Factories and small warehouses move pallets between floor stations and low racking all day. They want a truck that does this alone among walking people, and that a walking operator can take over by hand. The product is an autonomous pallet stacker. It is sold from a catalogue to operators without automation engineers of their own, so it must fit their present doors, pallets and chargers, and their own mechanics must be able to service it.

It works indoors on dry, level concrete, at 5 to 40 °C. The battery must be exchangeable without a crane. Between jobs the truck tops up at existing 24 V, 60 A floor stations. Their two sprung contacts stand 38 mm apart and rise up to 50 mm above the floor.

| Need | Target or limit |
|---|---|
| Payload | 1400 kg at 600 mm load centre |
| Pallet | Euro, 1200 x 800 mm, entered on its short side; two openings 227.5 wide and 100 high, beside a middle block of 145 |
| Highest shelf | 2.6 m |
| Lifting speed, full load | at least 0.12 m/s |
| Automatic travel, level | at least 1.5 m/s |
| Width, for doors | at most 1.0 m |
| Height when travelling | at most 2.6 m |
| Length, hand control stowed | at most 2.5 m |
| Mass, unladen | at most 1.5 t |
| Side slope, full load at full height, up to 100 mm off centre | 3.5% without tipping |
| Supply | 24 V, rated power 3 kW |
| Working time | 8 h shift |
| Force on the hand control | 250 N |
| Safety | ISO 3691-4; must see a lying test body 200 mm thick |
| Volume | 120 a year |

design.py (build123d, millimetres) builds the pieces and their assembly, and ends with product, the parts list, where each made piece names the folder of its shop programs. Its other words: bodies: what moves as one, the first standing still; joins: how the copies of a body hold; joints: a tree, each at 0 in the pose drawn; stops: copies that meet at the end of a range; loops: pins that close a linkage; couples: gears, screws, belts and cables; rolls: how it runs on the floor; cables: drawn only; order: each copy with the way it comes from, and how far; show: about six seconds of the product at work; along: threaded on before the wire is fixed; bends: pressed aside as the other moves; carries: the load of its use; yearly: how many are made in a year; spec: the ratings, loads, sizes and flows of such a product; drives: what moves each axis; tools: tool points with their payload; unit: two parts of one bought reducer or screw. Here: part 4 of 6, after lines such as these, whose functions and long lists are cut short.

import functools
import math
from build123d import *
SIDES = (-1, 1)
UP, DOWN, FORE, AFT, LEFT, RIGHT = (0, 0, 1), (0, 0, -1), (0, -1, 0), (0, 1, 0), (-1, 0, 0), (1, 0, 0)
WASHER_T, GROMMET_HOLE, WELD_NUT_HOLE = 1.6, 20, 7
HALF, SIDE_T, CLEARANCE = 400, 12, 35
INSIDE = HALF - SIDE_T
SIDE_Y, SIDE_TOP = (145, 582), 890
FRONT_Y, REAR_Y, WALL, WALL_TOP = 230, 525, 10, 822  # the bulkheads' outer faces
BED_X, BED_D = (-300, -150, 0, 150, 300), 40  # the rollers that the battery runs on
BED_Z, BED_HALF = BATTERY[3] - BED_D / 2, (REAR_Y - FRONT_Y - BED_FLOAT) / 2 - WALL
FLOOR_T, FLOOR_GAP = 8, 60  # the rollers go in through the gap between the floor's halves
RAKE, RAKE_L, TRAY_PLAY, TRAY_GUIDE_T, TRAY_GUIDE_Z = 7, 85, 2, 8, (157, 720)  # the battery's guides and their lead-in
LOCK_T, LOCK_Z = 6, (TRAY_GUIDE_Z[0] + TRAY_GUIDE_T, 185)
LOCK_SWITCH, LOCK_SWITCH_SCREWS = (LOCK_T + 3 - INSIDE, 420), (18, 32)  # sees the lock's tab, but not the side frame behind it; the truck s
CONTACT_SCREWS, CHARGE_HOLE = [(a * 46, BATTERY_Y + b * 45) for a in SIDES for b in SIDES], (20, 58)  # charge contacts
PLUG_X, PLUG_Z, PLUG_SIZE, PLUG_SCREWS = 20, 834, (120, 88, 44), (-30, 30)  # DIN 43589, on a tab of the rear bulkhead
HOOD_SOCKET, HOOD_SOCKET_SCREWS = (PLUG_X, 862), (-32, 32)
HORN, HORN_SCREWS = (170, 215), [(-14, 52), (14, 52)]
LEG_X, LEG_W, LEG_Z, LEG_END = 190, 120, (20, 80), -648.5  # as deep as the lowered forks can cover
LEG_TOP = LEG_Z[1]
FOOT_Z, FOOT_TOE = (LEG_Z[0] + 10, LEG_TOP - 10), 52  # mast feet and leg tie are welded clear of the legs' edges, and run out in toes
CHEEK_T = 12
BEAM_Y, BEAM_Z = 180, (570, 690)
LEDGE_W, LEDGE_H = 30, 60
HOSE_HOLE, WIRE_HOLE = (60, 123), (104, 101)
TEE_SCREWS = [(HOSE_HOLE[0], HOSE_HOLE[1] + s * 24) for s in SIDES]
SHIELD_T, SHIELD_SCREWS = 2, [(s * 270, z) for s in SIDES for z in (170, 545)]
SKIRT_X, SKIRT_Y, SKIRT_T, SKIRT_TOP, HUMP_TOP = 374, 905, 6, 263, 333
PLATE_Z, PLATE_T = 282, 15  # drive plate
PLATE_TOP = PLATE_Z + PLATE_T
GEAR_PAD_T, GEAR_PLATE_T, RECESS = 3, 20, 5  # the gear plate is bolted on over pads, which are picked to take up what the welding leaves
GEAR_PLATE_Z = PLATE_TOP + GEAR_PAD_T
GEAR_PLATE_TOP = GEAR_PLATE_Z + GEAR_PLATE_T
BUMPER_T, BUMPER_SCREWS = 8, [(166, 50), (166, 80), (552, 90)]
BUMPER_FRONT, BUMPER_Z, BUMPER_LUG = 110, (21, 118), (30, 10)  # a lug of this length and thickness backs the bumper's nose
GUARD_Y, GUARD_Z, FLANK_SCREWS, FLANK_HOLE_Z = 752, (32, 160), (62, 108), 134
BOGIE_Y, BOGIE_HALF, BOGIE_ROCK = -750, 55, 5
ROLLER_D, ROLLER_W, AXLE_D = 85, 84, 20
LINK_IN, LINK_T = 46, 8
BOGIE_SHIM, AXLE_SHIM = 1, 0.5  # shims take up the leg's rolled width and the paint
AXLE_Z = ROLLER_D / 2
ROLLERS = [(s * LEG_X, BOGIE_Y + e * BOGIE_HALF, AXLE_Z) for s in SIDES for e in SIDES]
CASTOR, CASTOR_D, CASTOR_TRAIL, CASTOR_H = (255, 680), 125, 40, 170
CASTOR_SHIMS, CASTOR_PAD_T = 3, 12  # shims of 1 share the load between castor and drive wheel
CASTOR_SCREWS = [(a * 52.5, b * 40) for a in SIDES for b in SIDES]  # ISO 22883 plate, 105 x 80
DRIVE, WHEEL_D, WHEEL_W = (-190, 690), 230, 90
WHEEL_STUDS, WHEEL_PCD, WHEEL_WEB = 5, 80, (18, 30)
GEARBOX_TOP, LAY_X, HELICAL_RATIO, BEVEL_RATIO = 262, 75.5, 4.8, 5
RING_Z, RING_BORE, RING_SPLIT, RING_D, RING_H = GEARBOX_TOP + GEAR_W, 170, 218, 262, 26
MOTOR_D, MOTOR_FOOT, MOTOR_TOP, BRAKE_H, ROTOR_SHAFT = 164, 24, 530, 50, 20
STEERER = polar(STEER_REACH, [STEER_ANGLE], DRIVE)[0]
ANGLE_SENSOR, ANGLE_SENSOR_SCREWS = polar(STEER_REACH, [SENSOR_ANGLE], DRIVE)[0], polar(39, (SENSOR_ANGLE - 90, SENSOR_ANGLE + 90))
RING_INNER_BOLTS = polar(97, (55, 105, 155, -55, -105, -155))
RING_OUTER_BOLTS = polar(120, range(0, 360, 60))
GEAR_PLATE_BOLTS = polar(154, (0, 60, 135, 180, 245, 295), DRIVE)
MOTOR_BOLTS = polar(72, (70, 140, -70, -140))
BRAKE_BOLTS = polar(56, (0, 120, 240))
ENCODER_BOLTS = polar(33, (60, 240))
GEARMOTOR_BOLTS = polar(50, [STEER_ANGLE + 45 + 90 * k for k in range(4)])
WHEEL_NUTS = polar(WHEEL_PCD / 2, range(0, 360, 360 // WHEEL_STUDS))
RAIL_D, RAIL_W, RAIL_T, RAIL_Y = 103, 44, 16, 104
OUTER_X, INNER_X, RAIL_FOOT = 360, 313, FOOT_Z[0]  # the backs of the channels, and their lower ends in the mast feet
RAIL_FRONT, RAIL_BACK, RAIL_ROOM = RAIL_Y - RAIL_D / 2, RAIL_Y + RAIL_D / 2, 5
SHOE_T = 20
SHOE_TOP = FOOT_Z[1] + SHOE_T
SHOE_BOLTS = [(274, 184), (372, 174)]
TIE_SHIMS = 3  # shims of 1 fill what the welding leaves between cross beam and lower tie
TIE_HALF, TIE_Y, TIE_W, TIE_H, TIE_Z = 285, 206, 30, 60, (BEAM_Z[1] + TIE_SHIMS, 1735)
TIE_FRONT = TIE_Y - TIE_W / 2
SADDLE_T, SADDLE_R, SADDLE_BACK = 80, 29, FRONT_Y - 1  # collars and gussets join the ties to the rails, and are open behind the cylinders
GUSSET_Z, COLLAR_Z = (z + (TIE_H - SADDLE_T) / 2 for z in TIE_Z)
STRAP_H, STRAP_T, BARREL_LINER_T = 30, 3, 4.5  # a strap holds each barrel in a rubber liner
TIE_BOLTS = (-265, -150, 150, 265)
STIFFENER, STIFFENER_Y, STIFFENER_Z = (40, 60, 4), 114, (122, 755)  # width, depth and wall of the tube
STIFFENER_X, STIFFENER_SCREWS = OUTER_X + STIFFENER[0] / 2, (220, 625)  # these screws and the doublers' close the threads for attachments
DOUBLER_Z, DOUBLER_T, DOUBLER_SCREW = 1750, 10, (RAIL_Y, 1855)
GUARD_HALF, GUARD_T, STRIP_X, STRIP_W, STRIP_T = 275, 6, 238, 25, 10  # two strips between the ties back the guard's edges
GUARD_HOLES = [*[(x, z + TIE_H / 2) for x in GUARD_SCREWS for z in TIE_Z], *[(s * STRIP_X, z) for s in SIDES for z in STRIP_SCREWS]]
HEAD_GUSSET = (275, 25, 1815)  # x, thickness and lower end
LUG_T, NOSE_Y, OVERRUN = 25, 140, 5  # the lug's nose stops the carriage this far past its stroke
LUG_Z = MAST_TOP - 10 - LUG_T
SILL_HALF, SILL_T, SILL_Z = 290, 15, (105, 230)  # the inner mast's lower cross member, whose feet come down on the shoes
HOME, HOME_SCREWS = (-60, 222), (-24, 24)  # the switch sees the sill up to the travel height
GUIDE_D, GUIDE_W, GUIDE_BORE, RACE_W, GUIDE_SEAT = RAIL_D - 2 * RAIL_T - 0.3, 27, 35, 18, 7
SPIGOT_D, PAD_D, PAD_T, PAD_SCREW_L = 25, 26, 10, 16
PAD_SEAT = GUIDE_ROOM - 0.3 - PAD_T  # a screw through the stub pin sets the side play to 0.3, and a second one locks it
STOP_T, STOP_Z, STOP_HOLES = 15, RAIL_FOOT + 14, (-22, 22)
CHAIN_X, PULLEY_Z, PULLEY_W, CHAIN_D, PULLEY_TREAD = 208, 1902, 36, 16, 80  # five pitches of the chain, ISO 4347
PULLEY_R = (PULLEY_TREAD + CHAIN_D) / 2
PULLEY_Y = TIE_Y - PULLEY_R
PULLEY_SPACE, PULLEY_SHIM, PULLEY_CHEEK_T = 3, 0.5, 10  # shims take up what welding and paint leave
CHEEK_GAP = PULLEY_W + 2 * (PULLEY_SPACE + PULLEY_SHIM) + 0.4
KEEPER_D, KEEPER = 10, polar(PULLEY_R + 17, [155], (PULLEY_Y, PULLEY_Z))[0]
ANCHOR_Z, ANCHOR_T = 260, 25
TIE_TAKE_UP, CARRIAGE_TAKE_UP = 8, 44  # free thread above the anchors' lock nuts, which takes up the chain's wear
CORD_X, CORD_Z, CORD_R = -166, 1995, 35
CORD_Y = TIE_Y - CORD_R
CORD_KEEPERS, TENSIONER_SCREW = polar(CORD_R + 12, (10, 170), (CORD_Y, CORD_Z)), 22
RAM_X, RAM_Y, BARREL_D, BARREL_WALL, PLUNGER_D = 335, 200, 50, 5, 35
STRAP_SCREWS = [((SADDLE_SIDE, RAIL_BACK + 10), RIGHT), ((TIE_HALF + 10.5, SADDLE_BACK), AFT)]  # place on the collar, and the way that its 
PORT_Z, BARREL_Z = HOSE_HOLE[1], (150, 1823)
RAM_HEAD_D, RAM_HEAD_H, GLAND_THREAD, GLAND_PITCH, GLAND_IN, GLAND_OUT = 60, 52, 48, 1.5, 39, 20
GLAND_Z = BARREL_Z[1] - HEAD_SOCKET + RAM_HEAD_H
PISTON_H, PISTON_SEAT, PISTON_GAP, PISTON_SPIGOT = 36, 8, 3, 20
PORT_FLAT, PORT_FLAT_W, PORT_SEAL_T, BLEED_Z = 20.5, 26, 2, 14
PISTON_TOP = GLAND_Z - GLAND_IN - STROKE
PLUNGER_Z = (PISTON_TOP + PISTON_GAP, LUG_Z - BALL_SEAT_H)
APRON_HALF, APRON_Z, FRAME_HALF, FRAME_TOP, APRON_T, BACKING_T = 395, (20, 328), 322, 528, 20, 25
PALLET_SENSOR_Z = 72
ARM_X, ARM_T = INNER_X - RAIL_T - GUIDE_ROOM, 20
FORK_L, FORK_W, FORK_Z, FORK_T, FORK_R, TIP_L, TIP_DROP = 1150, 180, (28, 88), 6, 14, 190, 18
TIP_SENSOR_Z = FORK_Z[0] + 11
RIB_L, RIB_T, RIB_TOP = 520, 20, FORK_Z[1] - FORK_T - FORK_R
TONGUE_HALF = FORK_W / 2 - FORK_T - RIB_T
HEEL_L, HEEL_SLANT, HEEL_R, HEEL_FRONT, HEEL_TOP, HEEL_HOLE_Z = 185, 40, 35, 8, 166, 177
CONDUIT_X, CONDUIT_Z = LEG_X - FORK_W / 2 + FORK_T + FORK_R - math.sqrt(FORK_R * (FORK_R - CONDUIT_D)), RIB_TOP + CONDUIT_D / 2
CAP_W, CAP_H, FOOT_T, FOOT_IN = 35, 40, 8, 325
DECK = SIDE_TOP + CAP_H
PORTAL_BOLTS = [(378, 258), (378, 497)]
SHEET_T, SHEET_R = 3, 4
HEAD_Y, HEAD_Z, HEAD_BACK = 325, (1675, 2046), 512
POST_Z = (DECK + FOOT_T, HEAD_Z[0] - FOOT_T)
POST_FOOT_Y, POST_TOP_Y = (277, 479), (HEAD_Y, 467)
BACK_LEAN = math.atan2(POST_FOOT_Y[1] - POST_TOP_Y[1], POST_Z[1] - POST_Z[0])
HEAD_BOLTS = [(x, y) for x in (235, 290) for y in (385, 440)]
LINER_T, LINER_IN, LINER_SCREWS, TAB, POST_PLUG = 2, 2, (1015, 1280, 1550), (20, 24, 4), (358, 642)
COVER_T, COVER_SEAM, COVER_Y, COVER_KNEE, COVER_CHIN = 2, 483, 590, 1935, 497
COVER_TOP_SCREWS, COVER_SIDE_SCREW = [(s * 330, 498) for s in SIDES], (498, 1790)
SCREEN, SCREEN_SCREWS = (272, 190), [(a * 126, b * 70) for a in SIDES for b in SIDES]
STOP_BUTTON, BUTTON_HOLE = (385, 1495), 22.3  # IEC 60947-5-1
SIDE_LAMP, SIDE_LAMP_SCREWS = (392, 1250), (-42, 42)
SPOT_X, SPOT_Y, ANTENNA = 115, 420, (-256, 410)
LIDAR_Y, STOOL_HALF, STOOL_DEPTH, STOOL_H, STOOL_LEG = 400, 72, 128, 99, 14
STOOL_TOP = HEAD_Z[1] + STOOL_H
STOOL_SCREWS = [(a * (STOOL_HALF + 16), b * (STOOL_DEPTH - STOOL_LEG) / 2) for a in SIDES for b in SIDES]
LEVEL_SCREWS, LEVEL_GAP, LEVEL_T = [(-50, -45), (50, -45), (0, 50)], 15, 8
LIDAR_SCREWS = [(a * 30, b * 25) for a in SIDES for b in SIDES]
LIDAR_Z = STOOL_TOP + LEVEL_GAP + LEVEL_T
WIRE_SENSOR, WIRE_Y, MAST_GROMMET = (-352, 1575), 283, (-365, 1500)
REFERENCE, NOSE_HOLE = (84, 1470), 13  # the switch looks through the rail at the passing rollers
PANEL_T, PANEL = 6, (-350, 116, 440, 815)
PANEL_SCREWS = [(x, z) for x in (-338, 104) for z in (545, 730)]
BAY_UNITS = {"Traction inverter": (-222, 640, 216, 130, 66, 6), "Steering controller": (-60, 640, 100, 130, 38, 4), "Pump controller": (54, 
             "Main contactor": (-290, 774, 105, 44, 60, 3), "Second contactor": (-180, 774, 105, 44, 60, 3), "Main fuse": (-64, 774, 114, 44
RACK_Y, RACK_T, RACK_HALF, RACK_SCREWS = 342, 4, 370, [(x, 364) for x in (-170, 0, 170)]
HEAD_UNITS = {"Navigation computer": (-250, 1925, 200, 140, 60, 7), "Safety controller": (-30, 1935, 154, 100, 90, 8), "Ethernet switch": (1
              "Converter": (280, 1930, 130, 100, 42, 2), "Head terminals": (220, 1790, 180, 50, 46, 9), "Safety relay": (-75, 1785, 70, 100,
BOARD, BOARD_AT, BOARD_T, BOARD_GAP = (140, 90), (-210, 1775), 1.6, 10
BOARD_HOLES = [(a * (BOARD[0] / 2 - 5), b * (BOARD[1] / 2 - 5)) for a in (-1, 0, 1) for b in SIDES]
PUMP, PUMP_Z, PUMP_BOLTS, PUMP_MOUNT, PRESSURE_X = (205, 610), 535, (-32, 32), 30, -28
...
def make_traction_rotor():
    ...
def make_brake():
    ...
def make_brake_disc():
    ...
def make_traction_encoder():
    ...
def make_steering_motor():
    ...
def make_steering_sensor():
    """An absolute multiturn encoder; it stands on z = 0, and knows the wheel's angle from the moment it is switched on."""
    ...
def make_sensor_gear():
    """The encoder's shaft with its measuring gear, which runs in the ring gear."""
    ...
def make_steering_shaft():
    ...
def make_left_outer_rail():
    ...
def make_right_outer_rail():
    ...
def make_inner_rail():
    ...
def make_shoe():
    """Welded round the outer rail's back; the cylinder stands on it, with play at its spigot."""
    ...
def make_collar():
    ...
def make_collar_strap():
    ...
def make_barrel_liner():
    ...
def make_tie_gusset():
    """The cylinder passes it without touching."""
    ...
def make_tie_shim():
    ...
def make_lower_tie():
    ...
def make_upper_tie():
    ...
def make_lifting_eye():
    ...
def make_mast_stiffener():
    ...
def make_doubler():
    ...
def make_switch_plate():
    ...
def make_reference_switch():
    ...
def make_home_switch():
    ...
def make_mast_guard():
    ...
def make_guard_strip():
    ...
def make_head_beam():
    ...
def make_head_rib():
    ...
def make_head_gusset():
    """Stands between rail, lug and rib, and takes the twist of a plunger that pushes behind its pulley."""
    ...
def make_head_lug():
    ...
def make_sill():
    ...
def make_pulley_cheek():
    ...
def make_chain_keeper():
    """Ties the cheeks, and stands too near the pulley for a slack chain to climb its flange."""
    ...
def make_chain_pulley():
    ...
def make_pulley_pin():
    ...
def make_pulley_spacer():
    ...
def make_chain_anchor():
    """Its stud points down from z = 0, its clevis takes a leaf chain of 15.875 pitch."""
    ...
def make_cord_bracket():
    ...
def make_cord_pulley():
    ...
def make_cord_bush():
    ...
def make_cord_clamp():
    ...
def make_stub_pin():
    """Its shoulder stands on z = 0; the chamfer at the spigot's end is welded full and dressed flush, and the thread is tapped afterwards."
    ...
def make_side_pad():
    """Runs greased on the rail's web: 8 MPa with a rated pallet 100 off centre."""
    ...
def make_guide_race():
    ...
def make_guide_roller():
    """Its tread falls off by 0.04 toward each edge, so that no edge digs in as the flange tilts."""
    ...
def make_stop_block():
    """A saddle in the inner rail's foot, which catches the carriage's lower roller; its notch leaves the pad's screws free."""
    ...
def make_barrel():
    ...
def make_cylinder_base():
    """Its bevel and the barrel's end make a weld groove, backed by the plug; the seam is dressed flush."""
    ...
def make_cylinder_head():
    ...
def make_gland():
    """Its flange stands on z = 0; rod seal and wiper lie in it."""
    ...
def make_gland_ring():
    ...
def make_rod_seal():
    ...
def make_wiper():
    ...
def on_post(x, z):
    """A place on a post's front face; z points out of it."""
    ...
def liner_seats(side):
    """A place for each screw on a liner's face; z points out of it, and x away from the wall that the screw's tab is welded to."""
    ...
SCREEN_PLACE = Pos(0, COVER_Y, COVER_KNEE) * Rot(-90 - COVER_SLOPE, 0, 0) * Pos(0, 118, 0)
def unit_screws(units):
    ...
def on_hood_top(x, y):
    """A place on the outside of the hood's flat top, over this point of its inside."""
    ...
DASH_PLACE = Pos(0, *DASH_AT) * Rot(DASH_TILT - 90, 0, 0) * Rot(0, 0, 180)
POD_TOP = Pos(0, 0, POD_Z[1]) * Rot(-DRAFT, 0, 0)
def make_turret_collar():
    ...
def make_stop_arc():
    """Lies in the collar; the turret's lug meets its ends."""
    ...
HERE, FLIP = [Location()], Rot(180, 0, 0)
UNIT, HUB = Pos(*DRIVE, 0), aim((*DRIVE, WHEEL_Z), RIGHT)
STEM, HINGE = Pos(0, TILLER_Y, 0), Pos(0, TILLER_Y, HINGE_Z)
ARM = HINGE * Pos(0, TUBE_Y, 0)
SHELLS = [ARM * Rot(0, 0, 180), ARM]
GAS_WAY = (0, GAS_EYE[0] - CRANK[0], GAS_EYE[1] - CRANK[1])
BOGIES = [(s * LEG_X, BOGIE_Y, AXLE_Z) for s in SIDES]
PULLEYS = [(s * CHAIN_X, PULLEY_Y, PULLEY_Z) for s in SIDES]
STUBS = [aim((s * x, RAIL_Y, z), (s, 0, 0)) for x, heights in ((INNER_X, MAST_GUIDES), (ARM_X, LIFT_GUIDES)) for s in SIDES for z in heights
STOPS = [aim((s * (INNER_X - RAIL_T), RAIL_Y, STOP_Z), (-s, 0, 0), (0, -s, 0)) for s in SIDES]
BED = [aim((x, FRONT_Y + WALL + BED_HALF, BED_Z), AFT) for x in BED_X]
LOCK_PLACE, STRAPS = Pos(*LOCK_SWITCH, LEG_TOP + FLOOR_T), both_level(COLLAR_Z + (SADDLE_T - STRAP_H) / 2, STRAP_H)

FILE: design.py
PLUG_PLACE, HORN_PLACE, SOCKET_PLACE = aim((PLUG_X, REAR_Y - WALL, PLUG_Z), FORE, RIGHT), aim((HORN[0], REAR_Y, HORN[1]), AFT, LEFT), aim((HOOD_SOCKET[0], REAR_Y, HOOD_SOCKET[1]), AFT, LEFT)
HOME_PLACE, TENSIONER = aim((HOME[0], FRONT_Y - SHIELD_T, HOME[1]), FORE, RIGHT), Pos(CORD_X, CORD_Y - CORD_R, ANCHOR_Z + ANCHOR_T)
LID_HINGES = [Pos(s * LID_HINGE[0], *LID_HINGE[1:]) for s in SIDES]
POST_BACK = Pos(0, POST_FOOT_Y[1], POST_Z[0] + 0.05) * Rot(90 + math.degrees(BACK_LEAN), 0, 0)
LINER_SEATS = [seat for s in SIDES for seat in liner_seats(s)]
HINGE_AT, CRANK_AT, EYE_AT, ZONE_AT, BAR_AT = ((0, TILLER_Y + y, HINGE_Z + z) for y, z in ((0, 0), CRANK, GAS_EYE, ZONE_SWITCH, STOP_BAR))
STEM_BEARINGS = [STEM * Pos(0, 0, HOUSING_Z[0] + BEARINGS[STEM_BEARING][3]) * FLIP, STEM * Pos(0, 0, HOUSING_Z[1] - BEARINGS[STEM_BEARING][3])]
ANCHOR_SEATS = [(s * CHAIN_X, y, z, z + thick, free) for y, z, thick, free in ((TIE_Y, TIE_Z[1], TIE_H, TIE_TAKE_UP), (PULLEY_Y - PULLEY_R, ANCHOR_Z, ANCHOR_T, CARRIAGE_TAKE_UP)) for s in SIDES]
GUARDS = [Pos(s * (HALF + BUMPER_T), GUARD_Y, 0) * Rot(0, 0, 90 - 90 * s) for s in SIDES]
SIDE_LAMPS = [aim((s * HALF, *SIDE_LAMP), (s, 0, 0), AFT) for s in SIDES]
PORTS = [aim((s * (RAM_X - PORT_FLAT), RAM_Y, PORT_Z), (-s, 0, 0), UP) for s in SIDES]
SWITCH = aim((OUTER_X, *REFERENCE), RIGHT, AFT)
BOARD_PLACE = aim((BOARD_AT[0], RACK_Y + BOARD_GAP, BOARD_AT[1]), AFT, LEFT)
PANEL_Y, NUT_H = REAR_Y + PANEL_T, NUTS["ISO4032 M16"][2]
CORD_SEAT = (CORD_X + 9.2, CORD_Y, CORD_Z)
COVER_SEATS = {"Lid": [Pos(x, y, LID_TOP + LID_WALL) for x, y in LID_SCREWS],
               "Hood": [on_hood_top(s * HOOD_SCREW[0], HOOD_SCREW[1]) for s in SIDES],
               "Wing": [aim((s * (WING_X - WING_DIMPLE + WING_WALL), y, z), (s, 0, 0)) for s in SIDES for y, z in WING_SCREWS]}
GUARD_SEATS = [aim((x, TIE_FRONT - GUARD_T, z), FORE) for x, z in GUARD_HOLES]
SCANNERS = [Pos(0, SCANNER_Y, FRONT_SCANNER_Z) * Rot(0, 180, 0), Pos(0, SKIRT_Y + POD_BRACKET_T + 50, POD_SCANNER_Z) * FLIP]


def outward(centres, x):
    """Two places on the cross axis through each centre, facing away from it."""
    return [aim((c[0] + e * x, *c[1:]), (e, 0, 0)) for c in centres for e in SIDES]


def on_washers(cover):
    return [at * Pos(0, 0, WASHER_T) for at in COVER_SEATS[cover]]


def rams(z):
    return [Pos(s * RAM_X, RAM_Y, z) for s in SIDES]


def pattern(place, points, z=0, turn=Location()):
    return [place * Pos(x, y, z) * turn for x, y in points]


PLACES = {
    "Side frame": both_along(INSIDE, SIDE_T),
    "Front bulkhead": [across(FRONT_Y + WALL)],
    "Rear bulkhead": [across(REAR_Y)],
    "Battery floor": both_level(LEG_TOP, FLOOR_T),
    "Front guide": [Pos(0, 0, z) for z in TRAY_GUIDE_Z],
    "Rear guide": [Pos(0, 0, z) for z in TRAY_GUIDE_Z],
    "Battery stop": [along(INSIDE - LOCK_T)],
    "Bed axle": BED,
    "Bed roller": BED,
    "Bed bolt": [at * Pos(0, 0, BED_HALF) for at in BED],
    "Leg": [Pos(s * LEG_X, 0, 0) for s in SIDES],
    "Leg cheek": [at for s in SIDES for at in both_along(LEG_W / 2, CHEEK_T, s * LEG_X)],
    "Mast foot": both_level(FOOT_Z[0], FOOT_Z[1] - FOOT_Z[0]),
    "Leg tie": [Pos(0, 0, FOOT_Z[0])],
    "Cross beam": HERE,
    "Scanner shelf": [Pos(0, 0, LEG_TOP)],
    "Ledge": [Pos(LEDGE_W / 2 - INSIDE, FRONT_Y + REAR_Y, SIDE_TOP) * Rot(0, 0, 180), Pos(INSIDE - LEDGE_W / 2, 0, SIDE_TOP)],
    "Skirt": HERE,
    "Drive plate": [Pos(0, 0, PLATE_Z)],
    "Castor post": [Pos(*CASTOR, CASTOR_H + CASTOR_SHIMS + CASTOR_PAD_T)],
    "Castor pad": [Pos(*CASTOR, CASTOR_H + CASTOR_SHIMS)],
    "Castor shim": [Pos(*CASTOR, CASTOR_H + CASTOR_SHIMS - 1 - k) for k in range(CASTOR_SHIMS)],
    "Turret collar": [STEM * Pos(0, 0, PLATE_TOP)],
    "Stop arc": [STEM * Pos(0, 0, TURRET_COLLAR[2] - STOP_ARC[1])],
    "Bulkhead grommet": [aim((x, REAR_Y, z), AFT) for x, z in (WIRE_HOLE, CHARGE_HOLE)],
    "Collar grommet": [STEM * aim((0, -TURRET_COLLAR[0] / 2, COLLAR_HOLE_Z), FORE)],
    "Cover bracket": [on_hood_top(s * (SKIRT_X - SKIRT_T), HOOD_SCREW[1]) * Pos(0, 0, -HOOD_WALL) * Rot(0, 0, 90 + 90 * s) for s in SIDES],
    "Hinge bracket": [Pos(s * LID_HINGE[0], REAR_Y - WALL - BRACKET_T, LID_HINGE[2] - LID_HINGE_H) * Rot(0, 0, 90) for s in SIDES],
    "Battery": HERE,
    "Battery lock": [along(-INSIDE)],
    "Lock switch": [LOCK_PLACE],
    "Battery plug": [PLUG_PLACE],
    "Plug handle": [PLUG_PLACE * Pos(PLUG_SIZE[0] / 2, 0, 0)],
    "Charge contacts": [Pos(0, 0, LEG_TOP)],
    "Hood socket": [SOCKET_PLACE],
    "Horn": [HORN_PLACE],
    "Home switch": [HOME_PLACE],
    "Shield": [across(FRONT_Y)],
    "Shield grommet": [aim((WIRE_HOLE[0], FRONT_Y - SHIELD_T, WIRE_HOLE[1]), FORE)],
    "Bumper": both_along(HALF, BUMPER_T),
    "Bumper lug": both_along(HALF - BUMPER_LUG[1], BUMPER_LUG[1]),
    "Sensor guard": GUARDS,
    "Flank sensor": [at * Pos(SHEET_T, 0, 0) for at in GUARDS],

    "Bogie link": [Pos(0, BOGIE_Y, AXLE_Z) * at for s in SIDES for at in both_along(LINK_IN, LINK_T, s * LEG_X)],
    "Bogie pin": [aim(p, RIGHT) for p in BOGIES],
    "Bogie washer": outward(BOGIES, LINK_IN + LINK_T + 0.1),
    "Bogie shim": [*outward(BOGIES, LEG_W / 2 - BOGIE_SHIM - 0.1), *outward(BOGIES, LEG_W / 2 + CHEEK_T + 0.1)],
    "Bogie circlip": outward(BOGIES, LEG_W / 2 + CHEEK_T + BOGIE_SHIM + 0.25),
    "Roller axle": [aim(p, RIGHT) for p in ROLLERS],
    "Roller spacer": outward(ROLLERS, ROLLER_W / 2),
    "Axle shim": outward(ROLLERS, LINK_IN + LINK_T + 0.1),
    "Axle circlip": outward(ROLLERS, LINK_IN + LINK_T + AXLE_SHIM + 0.25),
    "Load roller": [aim(p, RIGHT) for p in ROLLERS],
    "Roller bearing inner": outward(ROLLERS, ROLLER_W / 2 - BEARINGS["6204"][3]),
    "Roller bearing outer": outward(ROLLERS, ROLLER_W / 2 - BEARINGS["6204"][3]),
    "Castor plate": [Pos(*CASTOR, CASTOR_H)],
    "Castor fork": [Pos(*CASTOR, CASTOR_H)],
    "Castor wheel": [aim((CASTOR[0], CASTOR[1] + CASTOR_TRAIL, CASTOR_D / 2), RIGHT)],

    "Gear plate pad": pattern(Pos(0, 0, PLATE_TOP), GEAR_PLATE_BOLTS),
    "Gear plate": [Pos(0, 0, GEAR_PLATE_Z)],
    "Gearbox case": [UNIT],
    "Gearbox pinion": [UNIT],
    "Gearbox layshaft": [UNIT * Pos(LAY_X, 0, 0)],
    "Gearbox output": [HUB],
    "Drive wheel": [HUB],
    "Wheel nut": pattern(HUB, WHEEL_NUTS, WHEEL_WEB[0], FLIP),
    "Ring gear": [Pos(*DRIVE, GEARBOX_TOP)],
    "Slewing inner": [Pos(*DRIVE, RING_Z)],
    "Slewing outer": [Pos(*DRIVE, RING_Z)],
    "Traction stator": [Pos(*DRIVE, GEARBOX_TOP)],
    "Traction rotor": [Pos(*DRIVE, GEARBOX_TOP)],
    "Brake": [Pos(*DRIVE, MOTOR_TOP)],
    "Brake disc": [Pos(*DRIVE, MOTOR_TOP)],
    "Traction encoder": [Pos(*DRIVE, MOTOR_TOP + BRAKE_H)],
    "Steering motor": [Pos(*STEERER, GEAR_PLATE_TOP)],
    "Steering sensor": [Pos(*ANGLE_SENSOR, GEAR_PLATE_TOP)],
    "Sensor gear": [Pos(*ANGLE_SENSOR, GEAR_PLATE_TOP)],
    "Steering shaft": [Pos(*STEERER, GEAR_PLATE_TOP)],
    "Steering pinion": [Pos(*STEERER, GEARBOX_TOP + 1)],
    "Pinion circlip": [Pos(*STEERER, GEARBOX_TOP + 0.95) * FLIP],

    "Left outer rail": [Pos(-OUTER_X, RAIL_Y, RAIL_FOOT) * Rot(0, 0, -90)],
    "Right outer rail": [Pos(OUTER_X, RAIL_Y, RAIL_FOOT) * Rot(0, 0, 90)],
    "Shoe": both_level(FOOT_Z[1], SHOE_T),
    "Collar": both_level(COLLAR_Z, SADDLE_T),
    "Collar strap": STRAPS,
    "Barrel liner": rams(COLLAR_Z + (SADDLE_T - STRAP_H) / 2),
    "Tie gusset": both_level(GUSSET_Z, SADDLE_T),
    "Tie shim": [both_level(BEAM_Z[1] + z, 1)[k] for k in (0, 1) for z in range(TIE_SHIMS)],
    "Lower tie": [Pos(0, TIE_Y, TIE_Z[0])],
    "Upper tie": [Pos(0, TIE_Y, TIE_Z[1])],
    "Lifting eye": [Pos(0, 0, TIE_Z[1] + TIE_H) * across(TIE_Y + 7.5)],
    "Mast stiffener": [Pos(s * STIFFENER_X, STIFFENER_Y, STIFFENER_Z[0]) for s in SIDES],
    "Doubler": both_along(OUTER_X, DOUBLER_T),
    "Switch plate": [SWITCH],
    "Reference switch": [SWITCH * Pos(0, 0, 8)],
    "Guard strip": [Pos(s * STRIP_X, TIE_FRONT, 0) for s in SIDES],
    "Mast guard": [across(TIE_FRONT)],
    "Guard washer": GUARD_SEATS,
    "Cord clamp": [Pos(CORD_X, TIE_Y, TIE_Z[1] + TIE_H)],
    "Inner rail": [Pos(s * INNER_X, RAIL_Y, RAIL_FOOT) * Rot(0, 0, 90 * s) for s in SIDES],
    "Head beam": HERE,
    "Head rib": HERE,
    "Head lug": both_level(LUG_Z, LUG_T),
    "Head gusset": both_along(*HEAD_GUSSET[:2]),
    "Sill": [across(RAIL_BACK + SILL_T)],
    "Pulley cheek": [at for s in SIDES for at in both_along(CHEEK_GAP / 2, PULLEY_CHEEK_T, s * CHAIN_X)],
    "Chain keeper": [aim((s * CHAIN_X, *KEEPER), RIGHT) for s in SIDES],
    "Chain pulley": [aim(p, RIGHT) for p in PULLEYS],
    "Pulley pin": [aim(p, RIGHT) for p in PULLEYS],
    "Pulley spacer": outward(PULLEYS, PULLEY_W / 2),
    "Pulley shim": [*outward(PULLEYS, PULLEY_W / 2 + PULLEY_SPACE + 0.1), *outward(PULLEYS, CHEEK_GAP / 2 + PULLEY_CHEEK_T + 0.1)],
    "Pulley circlip": outward(PULLEYS, CHEEK_GAP / 2 + PULLEY_CHEEK_T + PULLEY_SHIM + 0.25),
    "Pulley bearing inner": outward(PULLEYS, PULLEY_W / 2 - BEARINGS["6305"][3]),
    "Pulley bearing outer": outward(PULLEYS, PULLEY_W / 2 - BEARINGS["6305"][3]),
    "Chain anchor": [Pos(x, y, top + NUT_H + free) for x, y, _, top, free in ANCHOR_SEATS],
    "Anchor lock nut": [Pos(x, y, top) for x, y, _, top, _ in ANCHOR_SEATS],
    "Anchor nut": [Pos(x, y, low) * FLIP for x, y, low, *_ in ANCHOR_SEATS],
    "Anchor jam nut": [Pos(x, y, low - NUT_H) * FLIP for x, y, low, *_ in ANCHOR_SEATS],
    "Cord bracket": [along(CORD_SEAT[0])],
    "Cord bush": [aim(CORD_SEAT, LEFT)],
    "Cord pulley": [aim((CORD_X, CORD_Y, CORD_Z), LEFT)],
    "Stub pin": STUBS,
    "Guide race": [at * Pos(0, 0, GUIDE_SEAT) for at in STUBS],
    "Guide roller": [at * Pos(0, 0, GUIDE_SEAT) for at in STUBS],
    "Guide circlip": [at * Pos(0, 0, GUIDE_SEAT + RACE_W + 0.15) for at in STUBS],
    "Side pad": [at * Pos(0, 0, PAD_SEAT) for at in STUBS],
    "Stop block": STOPS,

    "Cylinder base": [at * Rot(0, 0, 90 + 90 * s) for at, s in zip(rams(SHOE_TOP), SIDES)],
    "Barrel": rams(BARREL_Z[0]),
    "Cylinder head": rams(GLAND_Z - RAM_HEAD_H),
    "Gland": rams(GLAND_Z),
    "Gland ring": rams(GLAND_Z - 31.65),
    "Rod seal": rams(GLAND_Z + 3.5),
    "Wiper": rams(GLAND_Z + 14.1),
    "Plunger": rams(PLUNGER_Z[0]),
    "Piston": rams(PISTON_TOP),
    "Seat cup": rams(PLUNGER_Z[1]),
    "Seat ball": rams(PLUNGER_Z[1]),
    "Plunger washer": rams(LUG_Z + LUG_T),
    "Plunger bolt": rams(PLUNGER_Z[1]),
    "Bleed nipple": [at * aim((0, RAM_HEAD_D / 2, BLEED_Z), AFT) for at in rams(GLAND_Z - RAM_HEAD_H)],
    "Port seal": PORTS,
    "Burst valve": [at * Pos(0, 0, PORT_SEAL_T) for at in PORTS],
    "Tee": [aim((HOSE_HOLE[0], FRONT_Y - SHIELD_T, HOSE_HOLE[1]), FORE, RIGHT)],
    "Valve block": [Pos(*PUMP, PUMP_Z)],
    "Pressure sensor": [aim((PUMP[0] + PRESSURE_X, PUMP[1] + 55, PUMP_Z), AFT)],
    "Pump motor": [Pos(*PUMP, PUMP_Z + 35)],
    "Oil tank": [Pos(*PUMP, PUMP_Z - 35)],
    "Tank clamp": [Pos(*PUMP, PUMP_Z - 55)],
    "Pump mount": [aim((PUMP[0] + x, REAR_Y, PUMP_Z), AFT) for x in PUMP_BOLTS],

    "Apron": [across(APRON_T)],
    "Backing": [across(APRON_T + BACKING_T)],
    "Roller arm": both_along(ARM_X - ARM_T, ARM_T),
    "Anchor lug": both_level(ANCHOR_Z, ANCHOR_T),
    "Cord tensioner": [TENSIONER],
    "Fork": [Pos(s * LEG_X, 0, 0) for s in SIDES],
    "Fork tip": [Pos(s * LEG_X, TIP_L - FORK_L, 0) for s in SIDES],
    "Tip sensor": [aim((s * LEG_X, 1 - FORK_L, TIP_SENSOR_Z), FORE, RIGHT) for s in SIDES],
    "Tip nut": [aim((s * LEG_X, FORK_T - FORK_L, TIP_SENSOR_Z), AFT, RIGHT) for s in SIDES],
    "Fork rib": [at for s in SIDES for at in both_along(TONGUE_HALF, RIB_T, s * LEG_X)],
    "Fork conduit": [aim((s * CONDUIT_X, -HEEL_L, CONDUIT_Z), FORE) for s in SIDES],
    "Heel gusset": [at for s in SIDES for at in both_along(FORK_W / 2 - FORK_T, FORK_T, s * LEG_X)],
    "Pallet sensor": [aim((0, APRON_T, PALLET_SENSOR_Z), AFT, RIGHT)],

    "Deck cap": both_level(SIDE_TOP, CAP_H),
    "Post foot": both_level(DECK, FOOT_T),
    "Left post": HERE,
    "Right post": HERE,
    "Left post liner": HERE,
    "Right post liner": HERE,
    "Liner tab": [seat * Pos(0, 0, -LINER_T - TAB[2]) for seat in LINER_SEATS],
    "Post back": [POST_BACK * at for at in both_level(0, SHEET_T)],
    "Post plug": [POST_BACK * Pos(s * POST_PLUG[0], POST_PLUG[1]) * FLIP for s in SIDES],
    "Post top": both_level(POST_Z[1], HEAD_Z[0] - POST_Z[1]),
    "Head shell": HERE,
    "Head side": both_along(HALF - SHEET_T, SHEET_T),
    "Weld nut": [*pattern(Pos(0, 0, HEAD_Z[1] - SHEET_T), [*COVER_TOP_SCREWS, *[(x, LIDAR_Y + y) for x, y in STOOL_SCREWS]], 0, FLIP), *[at * FLIP for at in outward([(0, *COVER_SIDE_SCREW)], HALF - SHEET_T)]],
    "Head cover": HERE,
    "Cover cheek": both_along(HALF, COVER_T),
    "Screen": [SCREEN_PLACE],
    "Rack": HERE,
    "Stool": [Pos(0, LIDAR_Y, HEAD_Z[1])],
    "Level spacer": pattern(Pos(0, LIDAR_Y, STOOL_TOP), LEVEL_SCREWS),
    "Level plate": [Pos(0, LIDAR_Y, LIDAR_Z - LEVEL_T)],
    "Lidar": [Pos(0, LIDAR_Y, LIDAR_Z)],
    "Lidar window": [Pos(0, LIDAR_Y, LIDAR_Z)],
    "Antenna": [Pos(*ANTENNA, HEAD_Z[1])],
    "Spot lamp": [Pos(s * SPOT_X, SPOT_Y, HEAD_Z[0]) for s in SIDES],
    "Stud nut": [*[Pos(s * SPOT_X, SPOT_Y, HEAD_Z[0] + SHEET_T) for s in SIDES], Pos(*ANTENNA, HEAD_Z[1] - SHEET_T) * FLIP, *pattern(DASH_PLACE, [(s * DASH_UNIT, 0) for s in SIDES], -HOOD_WALL, FLIP)],
    "Side lamp": SIDE_LAMPS,
    "Stop button": outward([(0, *STOP_BUTTON)], HALF),
    "Stop knob": outward([(0, *STOP_BUTTON)], HALF),
    "Panel nut": [*[at * FLIP for at in outward([(0, *STOP_BUTTON)], HALF - SHEET_T)], on_hood_top(*ISOLATOR)],
    "Grommet": [*[on_post(-s * MAST_GROMMET[0], MAST_GROMMET[1]) for s in SIDES], Pos(0, LIDAR_Y, HEAD_Z[1])],
    "Wire sensor": [on_post(*WIRE_SENSOR)],

    "Controller panel": [across(PANEL_Y)],
    **{name: [aim((x, y, z), AFT, LEFT)] for units, y in ((BAY_UNITS, PANEL_Y), (HEAD_UNITS, RACK_Y)) for name, (x, z, *_) in units.items()},
    "Interface board": [BOARD_PLACE],
    "Standoff": pattern(BOARD_PLACE, BOARD_HOLES, -BOARD_GAP),
    "Scanner bridge": [Pos(0, 0, SHELF_TOP)],
    "Scanner": SCANNERS,
    "Scanner window": SCANNERS,
    "Isolator": [on_hood_top(*ISOLATOR)],
    "Isolator knob": [on_hood_top(*ISOLATOR)],

    "Hood": HERE,
    "Dash": [DASH_PLACE],
    "Dash rim": [DASH_PLACE * Pos(0, 0, DASH_T)],
    "Dash washer": pattern(DASH_PLACE, DASH_SCREWS, -HOOD_WALL, FLIP),
    "Dash nut": pattern(DASH_PLACE, DASH_SCREWS, -HOOD_WALL - 0.8, FLIP),
    "Key switch": [DASH_PLACE * Pos(DASH_UNIT, 0, DASH_T)],
    "Gauge": [DASH_PLACE * Pos(-DASH_UNIT, 0, DASH_T)],
    "Left wing": [aim((-WING_X, 0, 0), LEFT, FORE)],
    "Right wing": [along(WING_X)],
    "Wing spacer": [aim((s * SKIRT_X, y, z), (s, 0, 0)) for s in SIDES for y, z in WING_SCREWS],
    "Lid": HERE,
    "Hinge base": LID_HINGES,
    "Hinge leaf": LID_HINGES,
    "Cover washer": [at for seats in COVER_SEATS.values() for at in seats],
    "Pod": [Pos(0, SKIRT_Y, 0)],
    "Pod bracket": [Pos(0, SKIRT_Y, 0)],
    "Pod grommet": [aim((0, SKIRT_Y + POD_BRACKET_T, POD_SCANNER_Z + 25), AFT)],

    "Tiller housing": [STEM],
    "Stem bearing inner": STEM_BEARINGS,
    "Stem bearing outer": STEM_BEARINGS,
    "Tiller stem": [STEM],
    "Stem spacer": [STEM_BEARINGS[0] * FLIP],
    "Stem circlip": [STEM * Pos(0, 0, HOUSING_Z[0] - 0.15) * FLIP],
    "Stop lug": [STEM * Pos(0, 0, STEM_TOP)],
    "Sensor magnet": [STEM * Pos(0, 0, STEM_END) * FLIP],
    "Sensor post": pattern(STEM, SENSOR_POSTS, HOUSING_Z[0], FLIP),
    "Tiller sensor": [STEM * Pos(0, 0, HOUSING_Z[0] - SENSOR_POST_H)],
    "Turret base": [STEM * Pos(0, 0, STEM_TOP)],
    "Clevis": [HINGE * at for at in both_along(CLEVIS_IN, CLEVIS_T)],
    "Zone switch": outward([ZONE_AT], TUBE[0] / 2 - ZONE_GAP),
    "Zone nut": [at * FLIP for at in outward([ZONE_AT], CLEVIS_IN)],
    "Crank pin": [aim(CRANK_AT, RIGHT)],
    "Crank shim": outward([CRANK_AT], TUBE[0] / 2 + TILLER_CHEEK_T + 0.15),
    "Crank clip": outward([CRANK_AT], TUBE[0] / 2 + TILLER_CHEEK_T + CRANK_SHIM + 0.35),
    "Tiller pin": [HINGE * aim((0, 0, 0), RIGHT)],
    "Tiller shim": [*outward([HINGE_AT], CLEVIS_OUT + 0.05), *outward([HINGE_AT], TUBE[0] / 2 + TILLER_CHEEK_T + 0.1)],
    "Tiller clip": outward([HINGE_AT], TUBE[0] / 2 + TILLER_CHEEK_T + TILLER_SHIM + 0.22),
    "Stop buffer": [STEM * Pos(0, BUFFER_Y, STEM_TOP + BASE_T)],
    "Turret cover": [HINGE],
    "Tiller cheek": [HINGE * at for at in both_along(TUBE[0] / 2, TILLER_CHEEK_T)],
    "Stop bar": [aim(BAR_AT, RIGHT)],
    "Tiller bush": outward([HINGE_AT], TUBE[0] / 2),
    "Tiller tube": [ARM],
    "Eye pin": [aim(EYE_AT, RIGHT)],
    "Eye shim": outward([EYE_AT], TUBE[0] / 2 + 0.15),

    "Eye clip": outward([EYE_AT], TUBE[0] / 2 + EYE_SHIM + 0.35),
    "Crank sleeve": [aim(CRANK_AT, RIGHT)],
    "Eye sleeve": [aim(EYE_AT, RIGHT)],
    "Gas tube": [HINGE * aim((0, *GAS_EYE), GAS_WAY, RIGHT)],
    "Gas rod": [HINGE * aim((0, *CRANK), GAS_WAY, RIGHT)],
    "Arm shell": SHELLS,
    "Front shell": SHELLS[:1],
    "Rear shell": SHELLS[1:],
    "Throttle hub": [ARM * aim((s * (HEAD_SIDE + 1.2), 0, GRIP_Z), (s, 0, 0), AFT) for s in SIDES],
    "Throttle wing": [ARM * aim((s * (HEAD_SIDE + 1.4), 0, GRIP_Z), (s, 0, 0), AFT) for s in SIDES],
    "Belly switch": [ARM * Pos(0, 0, HEAD_ROWS[-1][0])],
    "Keypad": [ARM * aim((0, -CROWN, KEYPAD_Z), FORE, RIGHT)],
}

SCREWS = {
    "Shield screw": ("ISO7380 M6x12", [aim((x, FRONT_Y - SHIELD_T, z), FORE) for x, z in SHIELD_SCREWS]),
    "Tee screw": ("ISO4762 M6x40", [aim((x, FRONT_Y - SHIELD_T - 30, z), FORE) for x, z in TEE_SCREWS]),
    "Bumper screw": ("ISO7380 M6x16", [aim((s * (HALF + BUMPER_T), y, z), (s, 0, 0)) for s in SIDES for y, z in BUMPER_SCREWS]),
    "Flank screw": ("ISO4762 M4x25", [at * aim((SHEET_T + 16, 0, z), RIGHT) for at in GUARDS for z in FLANK_SCREWS]),
    "Bed screw": ("ISO4762 M8x20", [aim((x, FRONT_Y, BED_Z), FORE) for x in BED_X]),
    "Lock switch screw": ("ISO4762 M4x30", pattern(LOCK_PLACE, [(x, 0) for x in LOCK_SWITCH_SCREWS], 22)),
    "Plug screw": ("ISO4762 M6x50", pattern(PLUG_PLACE, [(x, 0) for x in PLUG_SCREWS], PLUG_SIZE[2] - 4)),
    "Contact screw": ("ISO4762 M6x16", pattern(Pos(0, 0, LEG_TOP), CONTACT_SCREWS, -10, FLIP)),
    "Socket screw": ("ISO4762 M4x12", pattern(SOCKET_PLACE, [(x, 0) for x in HOOD_SOCKET_SCREWS], 3)),
    "Horn screw": ("ISO4762 M6x12", pattern(HORN_PLACE, HORN_SCREWS, 3)),
    "Home screw": ("ISO4762 M4x16", pattern(HOME_PLACE, [(0, z) for z in HOME_SCREWS], 6)),
    "Castor bolt": ("ISO4762 M10x20", pattern(Pos(*CASTOR, CASTOR_H - 6), CASTOR_SCREWS, 0, FLIP)),
    "Ring bolt": ("ISO4762 M8x55", pattern(UNIT, RING_INNER_BOLTS, RING_Z + RING_H)),
    "Slewing bolt": ("ISO4762 M8x35", pattern(UNIT, RING_OUTER_BOLTS, GEAR_PLATE_TOP)),
    "Gear plate bolt": ("ISO4762 M12x40", pattern(Pos(0, 0, GEAR_PLATE_TOP), GEAR_PLATE_BOLTS)),
    "Motor bolt": ("ISO4762 M6x35", pattern(UNIT, MOTOR_BOLTS, GEARBOX_TOP + MOTOR_FOOT)),
    "Brake bolt": ("ISO4762 M6x60", pattern(UNIT, BRAKE_BOLTS, MOTOR_TOP + BRAKE_H)),
    "Encoder screw": ("ISO4762 M4x10", pattern(UNIT, ENCODER_BOLTS, MOTOR_TOP + BRAKE_H + 3)),
    "Gearmotor bolt": ("ISO4762 M6x20", pattern(Pos(*STEERER, GEAR_PLATE_TOP), GEARMOTOR_BOLTS, 10)),
    "Steering sensor screw": ("ISO4762 M5x20", pattern(Pos(*ANGLE_SENSOR, GEAR_PLATE_TOP), ANGLE_SENSOR_SCREWS, 5)),
    "Shoe bolt": ("ISO4762 M12x50", [Pos(s * x, y, SHOE_TOP) for s in SIDES for x, y in SHOE_BOLTS]),
    "Tie bolt": ("ISO4762 M12x90", [Pos(x, TIE_Y, TIE_Z[0] + TIE_H) for x in TIE_BOLTS]),
    "Collar screw": ("ISO7380 M6x16", [strap * aim((*at, STRAP_H / 2), way) * Pos(0, 0, STRAP_T) for strap in STRAPS for at, way in STRAP_SCREWS]),
    "Stiffener screw": ("ISO7380 M5x8", [aim((s * STIFFENER_X, STIFFENER_Y - STIFFENER[1] / 2, z), FORE) for s in SIDES for z in STIFFENER_SCREWS]),
    "Doubler screw": ("ISO7380 M6x8", outward([(0, *DOUBLER_SCREW)], OUTER_X + DOUBLER_T)),
    "Guard screw": ("ISO7380 M6x16", [at * Pos(0, 0, WASHER_T) for at in GUARD_SEATS]),
    "Switch screw": ("ISO4762 M4x30", pattern(SWITCH, [(0, -24), (0, 24)], 31)),
    "Clamp screw": ("ISO4762 M6x25", [Pos(CORD_X + 18, TIE_Y, TIE_Z[1] + TIE_H + 14)]),
    "Cord screw": ("ISO4762 M8x30", [aim(CORD_SEAT, LEFT) * Pos(0, 0, 21)]),
    "Keeper screw": ("ISO4762 M6x30", [aim((CORD_SEAT[0] + 8, y, z), RIGHT) for y, z in CORD_KEEPERS]),
    "Tensioner screw": ("ISO4762 M6x20", [TENSIONER * Pos(0, -TENSIONER_SCREW, 5)]),
    "Stop screw": ("ISO4762 M8x30", [at * Pos(x, 0, STOP_T) for at in STOPS for x in STOP_HOLES]),
    "Pad screw": (f"ISO4026 M12x{PAD_SCREW_L}", [at * Pos(0, 0, PAD_SEAT - PAD_SCREW_L) * FLIP for at in STUBS]),
    "Pad lock screw": (f"ISO4026 M12x{PAD_SCREW_L}", [at * Pos(0, 0, PAD_SEAT - 2 * PAD_SCREW_L) * FLIP for at in STUBS]),
    "Piston bolt": ("ISO4762 M12x70", [at * FLIP for at in rams(PISTON_TOP - PISTON_H)]),
    "Pump bolt": ("ISO4762 M10x60", [aim((PUMP[0] + x, REAR_Y - WALL, PUMP_Z), FORE) for x in PUMP_BOLTS]),
    "Pump tie": ("ISO4762 M6x25", pattern(Pos(*PUMP, PUMP_Z), PUMP_TIES, 45)),
    "Pallet sensor screw": ("ISO4762 M4x30", [aim((s * 16, APRON_T + 22, PALLET_SENSOR_Z), AFT) for s in SIDES]),
    "Portal bolt": ("ISO4762 M10x70", [Pos(s * x, y, POST_Z[0]) for s in SIDES for x, y in PORTAL_BOLTS]),
    "Liner screw": ("ISO7380 M4x8", LINER_SEATS),
    "Head bolt": ("ISO4762 M8x12", [Pos(s * x, y, HEAD_Z[0] + SHEET_T) for s in SIDES for x, y in HEAD_BOLTS]),
    "Cover screw": ("ISO7380 M5x10", [*pattern(Pos(0, 0, HEAD_Z[1]), COVER_TOP_SCREWS, COVER_T), *outward([(0, *COVER_SIDE_SCREW)], HALF + COVER_T)]),
    "Screen screw": ("ISO4762 M4x8", pattern(SCREEN_PLACE, SCREEN_SCREWS, -COVER_T, FLIP)),
    "Rack screw": ("ISO7380 M4x8", pattern(Pos(0, 0, HEAD_Z[0]), RACK_SCREWS, 0, FLIP)),
    "Stool screw": ("ISO7380 M5x12", pattern(Pos(0, LIDAR_Y, HEAD_Z[1]), STOOL_SCREWS, SHEET_T)),
    "Level screw": ("ISO4762 M6x25", pattern(Pos(0, LIDAR_Y, STOOL_TOP), LEVEL_SCREWS, -SHEET_T, FLIP)),
    "Lidar screw": ("ISO4762 M5x14", pattern(Pos(0, LIDAR_Y, LIDAR_Z), LIDAR_SCREWS, -LEVEL_T, FLIP)),
    "Lamp screw": ("ISO4762 M3x8", [at * Pos(y, 0, 4) for at in SIDE_LAMPS for y in SIDE_LAMP_SCREWS]),
    "Wire sensor screw": ("ISO4762 M3x8", pattern(on_post(*WIRE_SENSOR), [(-20, 0), (20, 0)], 5)),
    "Panel screw": ("ISO4762 M6x16", [aim((x, PANEL_Y, z), AFT) for x, z in PANEL_SCREWS]),
    "Bay unit screw": ("ISO4762 M4x8", [aim((x, PANEL_Y + 3, z), AFT) for x, z in unit_screws(BAY_UNITS)]),
    "Head unit screw": ("ISO4762 M4x8", [aim((x, RACK_Y + 3, z), AFT) for x, z in unit_screws(HEAD_UNITS)]),
    "Board screw": ("ISO4762 M3x6", pattern(BOARD_PLACE, BOARD_HOLES, BOARD_T)),
    "Bridge screw": ("ISO4762 M5x10", pattern(Pos(0, 0, SHELF_TOP), BRIDGE_SCREWS, BRIDGE_T)),
    "Front scanner screw": ("ISO4762 M5x12", pattern(SCANNERS[0], SCANNER_BASE, -BRIDGE_T, FLIP)),
    "Rear scanner screw": ("ISO4762 M5x20", [aim((x, SKIRT_Y - SKIRT_T, POD_SCANNER_Z - z), FORE) for x, z in SCANNER_BACK]),
    "Hood screw": ("ISO7380 M6x12", on_washers("Hood")),
    "Dash screw": ("ISO7380 M4x12", pattern(DASH_PLACE, DASH_SCREWS, DASH_T)),
    "Wing screw": ("ISO7380 M6x25", on_washers("Wing")),
    "Hinge screw": ("ISO4762 M5x10", [place for at in LID_HINGES for place in pattern(at, HINGE_SCREWS, 4 - LID_HINGE_H)]),
    "Lid screw": ("ISO7380 M6x10", on_washers("Lid")),
    "Pod screw": ("ISO7380 M5x10", pattern(Pos(0, SKIRT_Y, 0) * POD_TOP, POD_SCREWS)),
    "Housing bolt": ("ISO4762 M8x30", pattern(STEM, HOUSING_BOLTS, PLATE_Z - HOUSING_FLANGE_T, FLIP)),
    "Tiller sensor screw": ("ISO4762 M5x40", pattern(STEM, SENSOR_POSTS, HOUSING_Z[0] - SENSOR_POST_H - 4, FLIP)),
    "Stem bolt": ("ISO4762 M8x20", pattern(STEM, STEM_BOLTS, STEM_TOP + BASE_T)),
    "Turret screw": ("ISO7380 M4x10", [STEM * aim((x, y, STEM_TOP + BASE_T / 2 + 0.5), (x, y, 0)) for x, y in TURRET_SCREWS]),
    "Tube screw": ("ISO7380 M4x8", [at * aim((0, TUBE[1] / 2 + SHELL_WALL, z), AFT) for at in SHELLS for z in TUBE_SCREWS]),
    "Grip screw": ("TAPPING 4.2x13", [ARM * aim((s * GRIP_SCREW[0], -3, GRIP_SCREW[1]), FORE) for s in SIDES]),
    "Belly screw": ("ISO7380 M4x12", [ARM * aim((0, -CROWN, BELLY_SCREW_Z), FORE)]),
    "Keypad screw": ("TAPPING 4.2x13", [ARM * aim((0, -CROWN - 5, KEYPAD_Z + s * 30), FORE) for s in SIDES]),
}
PLACES |= {name: places for name, (_, places) in SCREWS.items()}


def placed(name, piece):
    return [at * piece for at in PLACES[name]]


def screws(name):
    return placed(name, make_screw(SCREWS[name][0]))


if __name__ == "__main__":
    assembly = Compound(children=[
        *placed("Side frame", make_side_frame()),  # Side frame
        *placed("Front bulkhead", make_front_bulkhead()),  # Front bulkhead
        *placed("Rear bulkhead", make_rear_bulkhead()),  # Rear bulkhead
        *placed("Battery floor", make_battery_floor()),  # Battery floor
        *placed("Front guide", make_front_guide()),  # Front guide
        *placed("Rear guide", make_rear_guide()),  # Rear guide
        *placed("Battery stop", make_battery_stop()),  # Battery stop
        *placed("Bed axle", make_bed_axle()),  # Bed axle
        *placed("Bed roller", make_bed_roller()),  # Bed roller
        *placed("Bed bolt", make_bed_bolt()),  # Bed bolt
        *placed("Leg", make_leg()),  # Leg
        *placed("Leg cheek", make_leg_cheek()),  # Leg cheek
        *placed("Mast foot", make_mast_foot()),  # Mast foot
        *placed("Leg tie", make_leg_tie()),  # Leg tie
        *placed("Cross beam", make_cross_beam()),  # Cross beam
        *placed("Scanner shelf", make_scanner_shelf()),  # Scanner shelf
        *placed("Ledge", make_ledge()),  # Ledge
        *placed("Skirt", make_skirt()),  # Skirt
        *placed("Drive plate", make_drive_plate()),  # Drive plate
        *placed("Castor post", make_castor_post()),  # Castor post
        *placed("Castor pad", make_castor_pad()),  # Castor pad
        *placed("Castor shim", make_castor_shim()),  # Castor shim
        *placed("Turret collar", make_turret_collar()),  # Turret collar
        *placed("Stop arc", make_stop_arc()),  # Stop arc
        *placed("Bulkhead grommet", make_grommet(WALL)),  # Bulkhead grommet
        *placed("Collar grommet", make_grommet(TURRET_COLLAR[1] + 1.2)),  # Collar grommet
        *placed("Cover bracket", make_cover_bracket()),  # Cover bracket
        *placed("Hinge bracket", make_hinge_bracket()),  # Hinge bracket
        *placed("Battery", make_battery()),  # Battery
        *placed("Battery lock", make_battery_lock()),  # Battery lock
        *placed("Lock switch", make_lock_switch()),  # Lock switch
        *placed("Battery plug", make_battery_plug()),  # Battery plug
        *placed("Plug handle", make_plug_handle()),  # Plug handle
        *placed("Charge contacts", make_charge_contacts()),  # Charge contacts
        *placed("Hood socket", make_hood_socket()),  # Hood socket
        *placed("Horn", make_horn()),  # Horn
        *placed("Home switch", make_home_switch()),  # Home switch
        *placed("Shield", make_shield()),  # Shield
        *placed("Shield grommet", make_grommet(SHIELD_T + WALL)),  # Shield grommet
        *placed("Bumper", make_bumper()),  # Bumper
        *placed("Bumper lug", make_bumper_lug()),  # Bumper lug
        *placed("Sensor guard", make_sensor_guard()),  # Sensor guard
        *placed("Flank sensor", make_flank_sensor()),  # Flank sensor
        *placed("Bogie link", make_bogie_link()),  # Bogie link
        *placed("Bogie pin", make_bogie_pin()),  # Bogie pin
        *placed("Bogie washer", make_bogie_washer()),  # Bogie washer
        *placed("Bogie shim", sleeve(20, 28, BOGIE_SHIM, 0.05)),  # Bogie shim
        *placed("Bogie circlip", make_circlip(20)),  # Bogie circlip
        *placed("Roller axle", make_roller_axle()),  # Roller axle
        *placed("Roller spacer", make_roller_spacer()),  # Roller spacer
        *placed("Axle shim", sleeve(20, 28, AXLE_SHIM, 0.05)),  # Axle shim
        *placed("Axle circlip", make_circlip(20)),  # Axle circlip
        *placed("Load roller", make_load_roller()),  # Load roller
        *placed("Roller bearing inner", make_inner_ring("6204")),  # Roller bearing inner
        *placed("Roller bearing outer", make_outer_ring("6204")),  # Roller bearing outer
        *placed("Castor plate", make_castor_plate()),  # Castor plate
        *placed("Castor fork", make_castor_fork()),  # Castor fork
        *placed("Castor wheel", make_castor_wheel()),  # Castor wheel
        *placed("Gear plate pad", sleeve(13, 30, GEAR_PAD_T)),  # Gear plate pad
        *placed("Gear plate", make_gear_plate()),  # Gear plate
        *placed("Gearbox case", make_gearbox_case()),  # Gearbox case
        *placed("Gearbox pinion", make_gearbox_pinion()),  # Gearbox pinion
        *placed("Gearbox layshaft", make_gearbox_layshaft()),  # Gearbox layshaft
        *placed("Gearbox output", make_gearbox_output()),  # Gearbox output
        *placed("Drive wheel", make_drive_wheel()),  # Drive wheel
        *placed("Wheel nut", make_nut("ISO4032 M12")),  # Wheel nut
        *placed("Ring gear", make_ring_gear()),  # Ring gear
        *placed("Slewing inner", make_slewing_inner()),  # Slewing inner
        *placed("Slewing outer", make_slewing_outer()),  # Slewing outer
        *placed("Traction stator", make_traction_stator()),  # Traction stator
        *placed("Traction rotor", make_traction_rotor()),  # Traction rotor
        *placed("Brake", make_brake()),  # Brake
        *placed("Brake disc", make_brake_disc()),  # Brake disc
        *placed("Traction encoder", make_traction_encoder()),  # Traction encoder
        *placed("Steering motor", make_steering_motor()),  # Steering motor
        *placed("Steering sensor", make_steering_sensor()),  # Steering sensor
        *placed("Sensor gear", make_sensor_gear()),  # Sensor gear
        *placed("Steering shaft", make_steering_shaft()),  # Steering shaft
        *placed("Steering pinion", make_steering_pinion()),  # Steering pinion
        *placed("Pinion circlip", make_circlip(20)),  # Pinion circlip
        *placed("Left outer rail", make_left_outer_rail()),  # Left outer rail
        *placed("Right outer rail", make_right_outer_rail()),  # Right outer rail
        *placed("Shoe", make_shoe()),  # Shoe
        *placed("Collar", make_collar()),  # Collar
        *placed("Collar strap", make_collar_strap()),  # Collar strap
        *placed("Barrel liner", make_barrel_liner()),  # Barrel liner
        *placed("Tie gusset", make_tie_gusset()),  # Tie gusset
        *placed("Tie shim", make_tie_shim()),  # Tie shim
        *placed("Lower tie", make_lower_tie()),  # Lower tie
        *placed("Upper tie", make_upper_tie()),  # Upper tie
        *placed("Lifting eye", make_lifting_eye()),  # Lifting eye
        *placed("Mast stiffener", make_mast_stiffener()),  # Mast stiffener
        *placed("Doubler", make_doubler()),  # Doubler
        *placed("Switch plate", make_switch_plate()),  # Switch plate
        *placed("Reference switch", make_reference_switch()),  # Reference switch
        *placed("Mast guard", make_mast_guard()),  # Mast guard
        *placed("Guard strip", make_guard_strip()),  # Guard strip
        *placed("Guard washer", sleeve(6.4, 18, WASHER_T, 0.05)),  # Guard washer
        *placed("Cord clamp", make_cord_clamp()),  # Cord clamp
        *placed("Inner rail", make_inner_rail()),  # Inner rail
        *placed("Head beam", make_head_beam()),  # Head beam
        *placed("Head rib", make_head_rib()),  # Head rib
        *placed("Head lug", make_head_lug()),  # Head lug
        *placed("Head gusset", make_head_gusset()),  # Head gusset
        *placed("Sill", make_sill()),  # Sill
        *placed("Pulley cheek", make_pulley_cheek()),  # Pulley cheek
        *placed("Chain keeper", make_chain_keeper()),  # Chain keeper
        *placed("Chain pulley", make_chain_pulley()),  # Chain pulley
        *placed("Pulley pin", make_pulley_pin()),  # Pulley pin
        *placed("Pulley spacer", make_pulley_spacer()),  # Pulley spacer
        *placed("Pulley shim", sleeve(25, 35, PULLEY_SHIM, 0.05)),  # Pulley shim
        *placed("Pulley circlip", make_circlip(25)),  # Pulley circlip
        *placed("Pulley bearing inner", make_race("6305")),  # Pulley bearing inner
        *placed("Pulley bearing outer", make_race_ring("6305")),  # Pulley bearing outer
        *placed("Chain anchor", make_chain_anchor()),  # Chain anchor
        *placed("Anchor lock nut", make_nut("ISO4032 M16")),  # Anchor lock nut
        *placed("Anchor nut", make_nut("ISO4032 M16")),  # Anchor nut
        *placed("Anchor jam nut", make_nut("ISO4035 M16")),  # Anchor jam nut
        *placed("Cord bracket", make_cord_bracket()),  # Cord bracket
        *placed("Cord bush", make_cord_bush()),  # Cord bush
        *placed("Cord pulley", make_cord_pulley()),  # Cord pulley
        *placed("Stub pin", make_stub_pin()),  # Stub pin
        *placed("Guide race", make_guide_race()),  # Guide race
        *placed("Guide roller", make_guide_roller()),  # Guide roller
        *placed("Guide circlip", make_circlip(35)),  # Guide circlip
        *placed("Side pad", make_side_pad()),  # Side pad
        *placed("Stop block", make_stop_block()),  # Stop block
        *placed("Cylinder base", make_cylinder_base()),  # Cylinder base
        *placed("Barrel", make_barrel()),  # Barrel
        *placed("Cylinder head", make_cylinder_head()),  # Cylinder head
        *placed("Gland", make_gland()),  # Gland
        *placed("Gland ring", make_gland_ring()),  # Gland ring
        *placed("Rod seal", make_rod_seal()),  # Rod seal
        *placed("Wiper", make_wiper()),  # Wiper
